We build liquid-cooled motor inverters and need a heat sink that also forms the base of the IGBT module. One side carries the soldered ceramic substrates with their chips. The other closes an open coolant pocket in our aluminium jacket.

1. Volume: 500 a year.
2. Heat: carry 600 W from chips spread over the middle 65 x 38 mm. Averaged over that area, the solder face may be at most 15 K above the incoming coolant.
3. Coolant: inhibited water-glycol, 50/50, at 65 °C and 8 L/min, flowing along the pocket's length. A 1.5 mm particle must be able to pass through.
4. Jacket pocket: mouth 77 x 48 mm, depth 10 mm. Nothing may touch its floor.
5. Seal: the jacket holds an EPDM ring, 86 x 57 mm outside, of 2.5 mm cord. It is squeezed by 0.55 mm when the base meets the jacket's face. At 5 bar proof pressure at least 15% squeeze must remain everywhere.
6. Fixing: the base must come off with hand tools for flushing. We tap the jacket's rim for M4 to your pattern, within a position tolerance of 0.2 mm.
7. Solder face: leave 85 x 55 mm clear for substrates and housing. Our solder process and the seal both need faces flat within 0.05 mm unclamped, with roughness Rz 10 or better.
8. Size and mass: within the jacket's 110 x 85 mm rim, and no more than 500 g.
9. Handling: a sideways push of 100 N by a hand on the wetted side must not bend anything.

The maker is a general metal-parts shop with milling, turning, sawing, hot forging and sheet-metal work. Regular suppliers cover casting, extrusion, brazing, plating and bar or plate stock in the common metals.

**Design reasoning**

**What the heat and the pressure ask for**

Two loads shape this part. The first is 600 W with only 15 K to spend between solder face and coolant. The second is proof pressure: 0.5 MPa over the 86 x 57 mm ring pushes the base off the jacket with 2,450 N. Strength is the easier half of that. The ring starts with 0.55 mm of squeeze and must keep 15% of 2.5 mm, or 0.38 mm. Flatness may take 0.05 mm, so the base may bow by only about 0.12 mm.

**Why a field of staggered pins**

A plain plate wets only the pocket's 77 x 48 mm. Even with a generous film coefficient of 8,000 W/m²K, that costs 600 / (8,000 x 0.0037) = 20 K in the coolant film alone.

Straight fins add area, but the flow between them stays laminar. Eleven 2 mm fins with 2.1 mm gaps get about 2,000 W/m²K, and the film again costs some 20 K.

Staggered pins break up the flow, since each stands in the stream from the gap ahead of it. I use 90 pins of 3.7 mm, in 18 rows of five. Pins in a row are 8.4 mm apart, rows are 4 mm apart, and every second row is shifted by 4.2 mm. The field measures 71.7 x 41.5 mm and covers the chips' 65 x 38 mm.

Coolant passes five pins abreast at about 0.44 m/s: 133,000 mm³/s through 480 − 9 − 5 x 3.7 x 9.3 = 299 mm², where the 9 mm² is the pins' raised floor. I estimate 7,200 W/m²K there. Allowing for the temperature drop along the pins, pins and floor act like 8,700 mm² of surface, so the film costs 600 / (7,200 x 0.0087) = 9.6 K.

**Pin size: between the particle, the cutter and the hand**

The nearest pins are √(4² + 4.2²) = 5.8 mm apart, which leaves a gap of 2.1 mm. It passes the 1.5 mm particle and also a 2 mm end mill.

A hand may catch one pin alone. Its 100 N at the tip gives 100 x 9.3 / 4.97 = 187 MPa at the root, and the copper chosen below yields at 240 MPa. A field of 120 pins of 3 mm with the same gap would run about 1 K cooler, but there a single pin bends at 68 N.

The pins stand 9.5 mm over the sealing face, so they clear the pocket's floor by 0.5 mm and little coolant slips past their tips. Over their own floor they are 9.3 mm high, which is 4.65 diameters of the 2 mm cutter and still workable.

**Copper, and hard copper**

With copper at 390 W/m K, the 5.5 mm base costs 600 x 0.0055 / (390 x 0.00247) = 3.4 K under the chips, even without sideways spreading. The coolant itself warms by 1.2 K, so the total is about 14 K. A wrought aluminium alloy at 180 W/m K brings the same shape to about 20 K and misses the target.

I choose copper ETP from hard-drawn bar, with a yield of 240 MPa or more. Temper matters most under the screw heads, as shown below. The copper stays bare: the solder side needs clean metal, and the coolant is inhibited. One point is open: unless the inhibitor protects both metals, copper in the coolant can pit the aluminium jacket. The inverter's builder must confirm this before release; otherwise the wetted side needs nickel plating.

**Base thickness and the number of screws**

Take a strip of base across the two screw rows, 69 mm apart, with E = 120 GPa. At 5 bar its middle bows by 5 x 0.5 x 69⁴ / (384 x 120,000 x 13.9) = 0.09 mm at 5.5 mm thickness. Even if the ring saw all of that, 0.55 − 0.09 − 0.05 = 0.41 mm would remain, or 16%. A 4 mm base would bow 0.23 mm and leave 11%. A 7 mm base would add 100 g and break the mass limit. Bending stress at 5.5 mm is about 57 MPa (289 N mm per mm of strip over 5.04 mm²).

Four corner screws would be simpler, but they leave a 93 mm span along each side. That bows 0.29 mm and leaves 8%. I use eight M4 screws, four along each long edge, with no more than 35 mm between neighbours.

At 2 N m each screw gives 2 / (0.2 x 0.004) = 2,500 N. Its head bears on a ring from 4.7 to 6.5 mm across, or 15.8 mm², at 158 MPa. Annealed copper yields at about 70 MPa and would sink under that.

**Fitting holes, ring and heads into the margin**

The holes lie on 93 x 69 mm and 35 x 69 mm. Their mouths start 3.65 mm outside the ring, so the screws need no seals. They are 4.3 mm, the fine clearance for M4. This gives 0.15 mm of play all round, of which the jacket's threads may use 0.1 mm.

Each hole's centre is 3.5 mm from the edge, so a 7 mm cap head ends flush with it and a washer would overhang. That sets the outline at 100 x 76 mm. The edge chamfer is only 0.2 mm, because a 0.5 mm one would cut into the head's bearing face. The 4.7 mm mouths clear the fillet under the head.

The margin has no groove, since the jacket holds the ring. The floor between the pins stands 0.2 mm above the margin, so a large cutter can finish the margin without entering the pins. Its rim follows the outer pins at 2 mm from their sides, with R4 blends that a 4 mm end mill can follow. The floor measures 75.7 x 45.5 mm and drops into the pocket's mouth with at least 0.65 mm to spare a side when centred.

**Milling it so that it stays flat**

Hot forging would save chips, but it leaves the copper soft. Cold forging keeps it hard, but needs a die and an outside supplier that 500 a year don't justify. Brazing in separate pins would also soften the plate. So the part is milled whole from sawn 80 x 16 mm bar.

Drawn bar holds stress and moves when cut. I therefore rough both sides before finishing either:
1. Rough the solder face, leaving 0.3 mm; cut the outline and holes.
2. Turn it over. Face the tips, rough the margin, and drill out the spaces between pins at 4 mm. Finish the pins with the 2 mm end mill, which leaves sharp roots.
3. Open the jaws, let the plate spring, close them lightly, and finish the margin.
4. Turn it onto the margin and finish the solder face in one pass. An 80 mm cutter spans the 76 mm width, so there is no lap line.

Wash, dry and wrap. Tumbling would dent the sealing face.

**Putting it to use**

The heat sink is one piece and contains no bought parts. The inverter line supplies eight ISO 4762 M4 screws, class 8.8. Solder the substrates, fit the housing, lay the ring in its groove, lower the pins into the pocket, and tighten the screws crosswise from the middle in two stages. Then proof-test.

**Check against the brief**

- Volume, 500 a year: met by milling, with no dies.
- Temperature rise, 15 K: about 14 K estimated; to be tested. Spots under single chips will be hotter than the average.
- Particle, 1.5 mm: met, smallest gap between pins 2.1 mm.
- Pocket: met, 0.5 mm under the tips.
- Squeeze at 5 bar, 15%: 16% calculated; to be tested on the jacket.
- Removal with hand tools: met, eight screws and a straight lift.
- Clear solder face, 85 x 55 mm: met, 62 mm between the rows of heads and the full length.
- Flatness 0.05 mm and Rz 10: specified; to be measured on each lot, unclamped.
- Size and mass: met, 100 x 76 mm on the 110 x 85 mm rim, and 450 g against 500 g.
- Hand push, 100 N: met by calculation as milled, 187 MPa where one pin takes it all, against a yield of 240 MPa; not yet shown after soldering, which may lower that yield. Before release, a soldered sample must take the push on a single pin.

Besides the inhibitor, two weak spots remain. Friction scatter can raise a screw to 3.3 kN and the pressure under its head to about 210 MPa, close to yield; a head pushed fully off centre also runs 0.1 mm onto the edge chamfer. And soldering may soften the copper somewhat, so the proof test must come after it, and the soldered sample must take 3.3 kN under a screw head without a dent.

design.py (build123d, millimetres) builds the pieces and their assembly, and ends with product, the parts list, where each made piece names the folder of its shop programs. Its other words: bodies: what moves as one, the first standing still; order: each copy with the way it comes from, and how far; stands: false if it is held, hung or bolted down; mounted: what a wall, door or bench holds; part_of: the larger machine; yearly: how many are made in a year; spec: the ratings, loads, sizes and flows of such a product; tools: tool points with their payload.

FILE: design.py
"""Copper pin fin heat sink: the base of an IGBT module, bolted pins first over a coolant pocket."""
from build123d import *


LENGTH = 100
WIDTH = 76
BASE = 5.5
CORNER = 0.5  # chamfer on the four upright edges
EDGE = 0.2  # chamfer round the margin

PIN_D = 3.7  # one pin alone takes a hand's push of 100 N
PIN_H = 9.5  # over the margin
PITCH_ALONG, PITCH_ACROSS = 8, 8.4  # of each of two grids, staggered by half a pitch both ways
PINS_ALONG = 9
PINS_ACROSS = 5
# Each grid's offset from the middle of the plate
GRIDS = [(side * PITCH_ALONG / 4, side * PITCH_ACROSS / 4) for side in (-1, 1)]
HEIGHT = BASE + PIN_H

FLOOR = 0.2  # the floor between the pins stands so much over the margin
SCALLOP_R = 3.85  # its rim, round each outer pin
BLEND_R = 4  # between two scallops

HOLE_D = 4.3  # ISO 273 fine clearance for ISO 4762 M4 cap screws into the jacket
MOUTH_D = 4.7  # 90 degree chamfer, which also clears the fillet under the screw's head
HOLE_INSET = 3.5  # from the sides and from the ends
INNER_SPAN = 35  # between the two middle holes of a side
OUTER_SPAN = LENGTH - 2 * HOLE_INSET
ROW_SPAN = WIDTH - 2 * HOLE_INSET
HOLES = [(x / 2, y / 2) for y in (-ROW_SPAN, ROW_SPAN) for x in (-OUTER_SPAN, -INNER_SPAN, INNER_SPAN, OUTER_SPAN)]

FLATNESS = 0.05  # of the margin and of the device face, unclamped
ROUGHNESS = 10  # Rz of both, in microns

PROOF_BAR = 5  # coolant proof pressure
SEAL_L, SEAL_W = 86, 57  # the jacket's seal ring, at most
SCREW_TORQUE = 2  # N m, for a preload of 2.5 kN that keeps the ends down on the ring


def make_heat_sink():
    with BuildPart() as sink:
        # Base: its margin seals on the jacket; the underside is the flat device face
        with BuildSketch() as outline:
            Rectangle(LENGTH, WIDTH)
            chamfer(outline.vertices(), CORNER)
        extrude(amount=BASE)
        chamfer(sink.edges().filter_by(Plane.XY), EDGE)

        # Bolt holes, outside the seal
        margin = Plane.XY.offset(BASE)
        with Locations(margin), Locations(*HOLES):
            CounterSinkHole(HOLE_D / 2, MOUTH_D / 2, counter_sink_angle=90)
        # The same mouths on the device face
        with Locations(-Plane.XY), Locations(*HOLES):
            CounterSinkHole(HOLE_D / 2, MOUTH_D / 2, counter_sink_angle=90)

        # Floor with a scalloped rim, inside the seal; it is smooth, with no pips between the pins
        with BuildSketch(margin):
            with Locations(*GRIDS), GridLocations(PITCH_ALONG, PITCH_ACROSS, PINS_ALONG, PINS_ACROSS):
                Circle(SCALLOP_R + BLEND_R)
            offset(amount=-BLEND_R)
        extrude(amount=FLOOR)

        # Pins: each stands in the stream from the gap ahead of it; their roots are sharp
        with BuildSketch(margin):
            with Locations(*GRIDS), GridLocations(PITCH_ALONG, PITCH_ACROSS, PINS_ALONG, PINS_ACROSS):
                Circle(PIN_D / 2)
        extrude(amount=PIN_H)
    return sink.part


if __name__ == "__main__":
    heat_sink = make_heat_sink()
    assembly = Compound(children=[
        Location((0, 0, 0)) * heat_sink,  # Heat sink-1
    ])

product = {
    "name": "Copper pin fin IGBT heat sink",
    "yearly": 500,
    "part_of": "liquid-cooled IGBT inverter",
    # The bar is hard-drawn, with a yield of 240 MPa or more; the grade's name leaves that out
    "pieces": {"Heat sink": {"folder": "heat_sink", "material": "copper ETP", "finish": "copper"}},
    "bodies": {"frame": ["Heat sink-1"]},
    "stands": False,  # bolted down in use; loose, it lies flat on its device face
    "mounted": ["Heat sink-1"],  # by eight screws; these, the jacket and its seal ring are the inverter's
    "order": [{"put": ["Heat sink-1"]}],
    "spec": {
        "size": [LENGTH, WIDTH, HEIGHT],
        "grams": 450,
        "watts_lost": 600,  # the module's loss, which the plate passes to the coolant
        "cooling": "water-glycol 50/50, 8 L/min",
        "mates": [
            ["Heat sink-1", f"holes {OUTER_SPAN:g} x {ROW_SPAN:g}"],
            ["Heat sink-1", f"holes {INNER_SPAN:g} x {ROW_SPAN:g}"],
            ["Heat sink-1", "flat sealing margin", [0, 0, BASE], [0, 0, 1]],
            ["Heat sink-1", "flat solder face", [0, 0, 0], [0, 0, -1]],
        ],
        "flatness_mm": FLATNESS,
        "rz_um": ROUGHNESS,
        "fixing": f"8 x ISO 4762 M4, class 8.8, without washers, at {SCREW_TORQUE} N m",
        "seal": f"EPDM ring in the jacket, {SEAL_L} x {SEAL_W} at most",
        "swap": {"pull": [0, 0, -1], "grip": "Heat sink-1", "live": False, "tools": True},
        "loads": [{"on": "Heat sink-1", "newtons": PROOF_BAR / 10 * SEAL_L * SEAL_W, "way": [0, 0, -1], "at": [0, 0, BASE]}],
    },
}
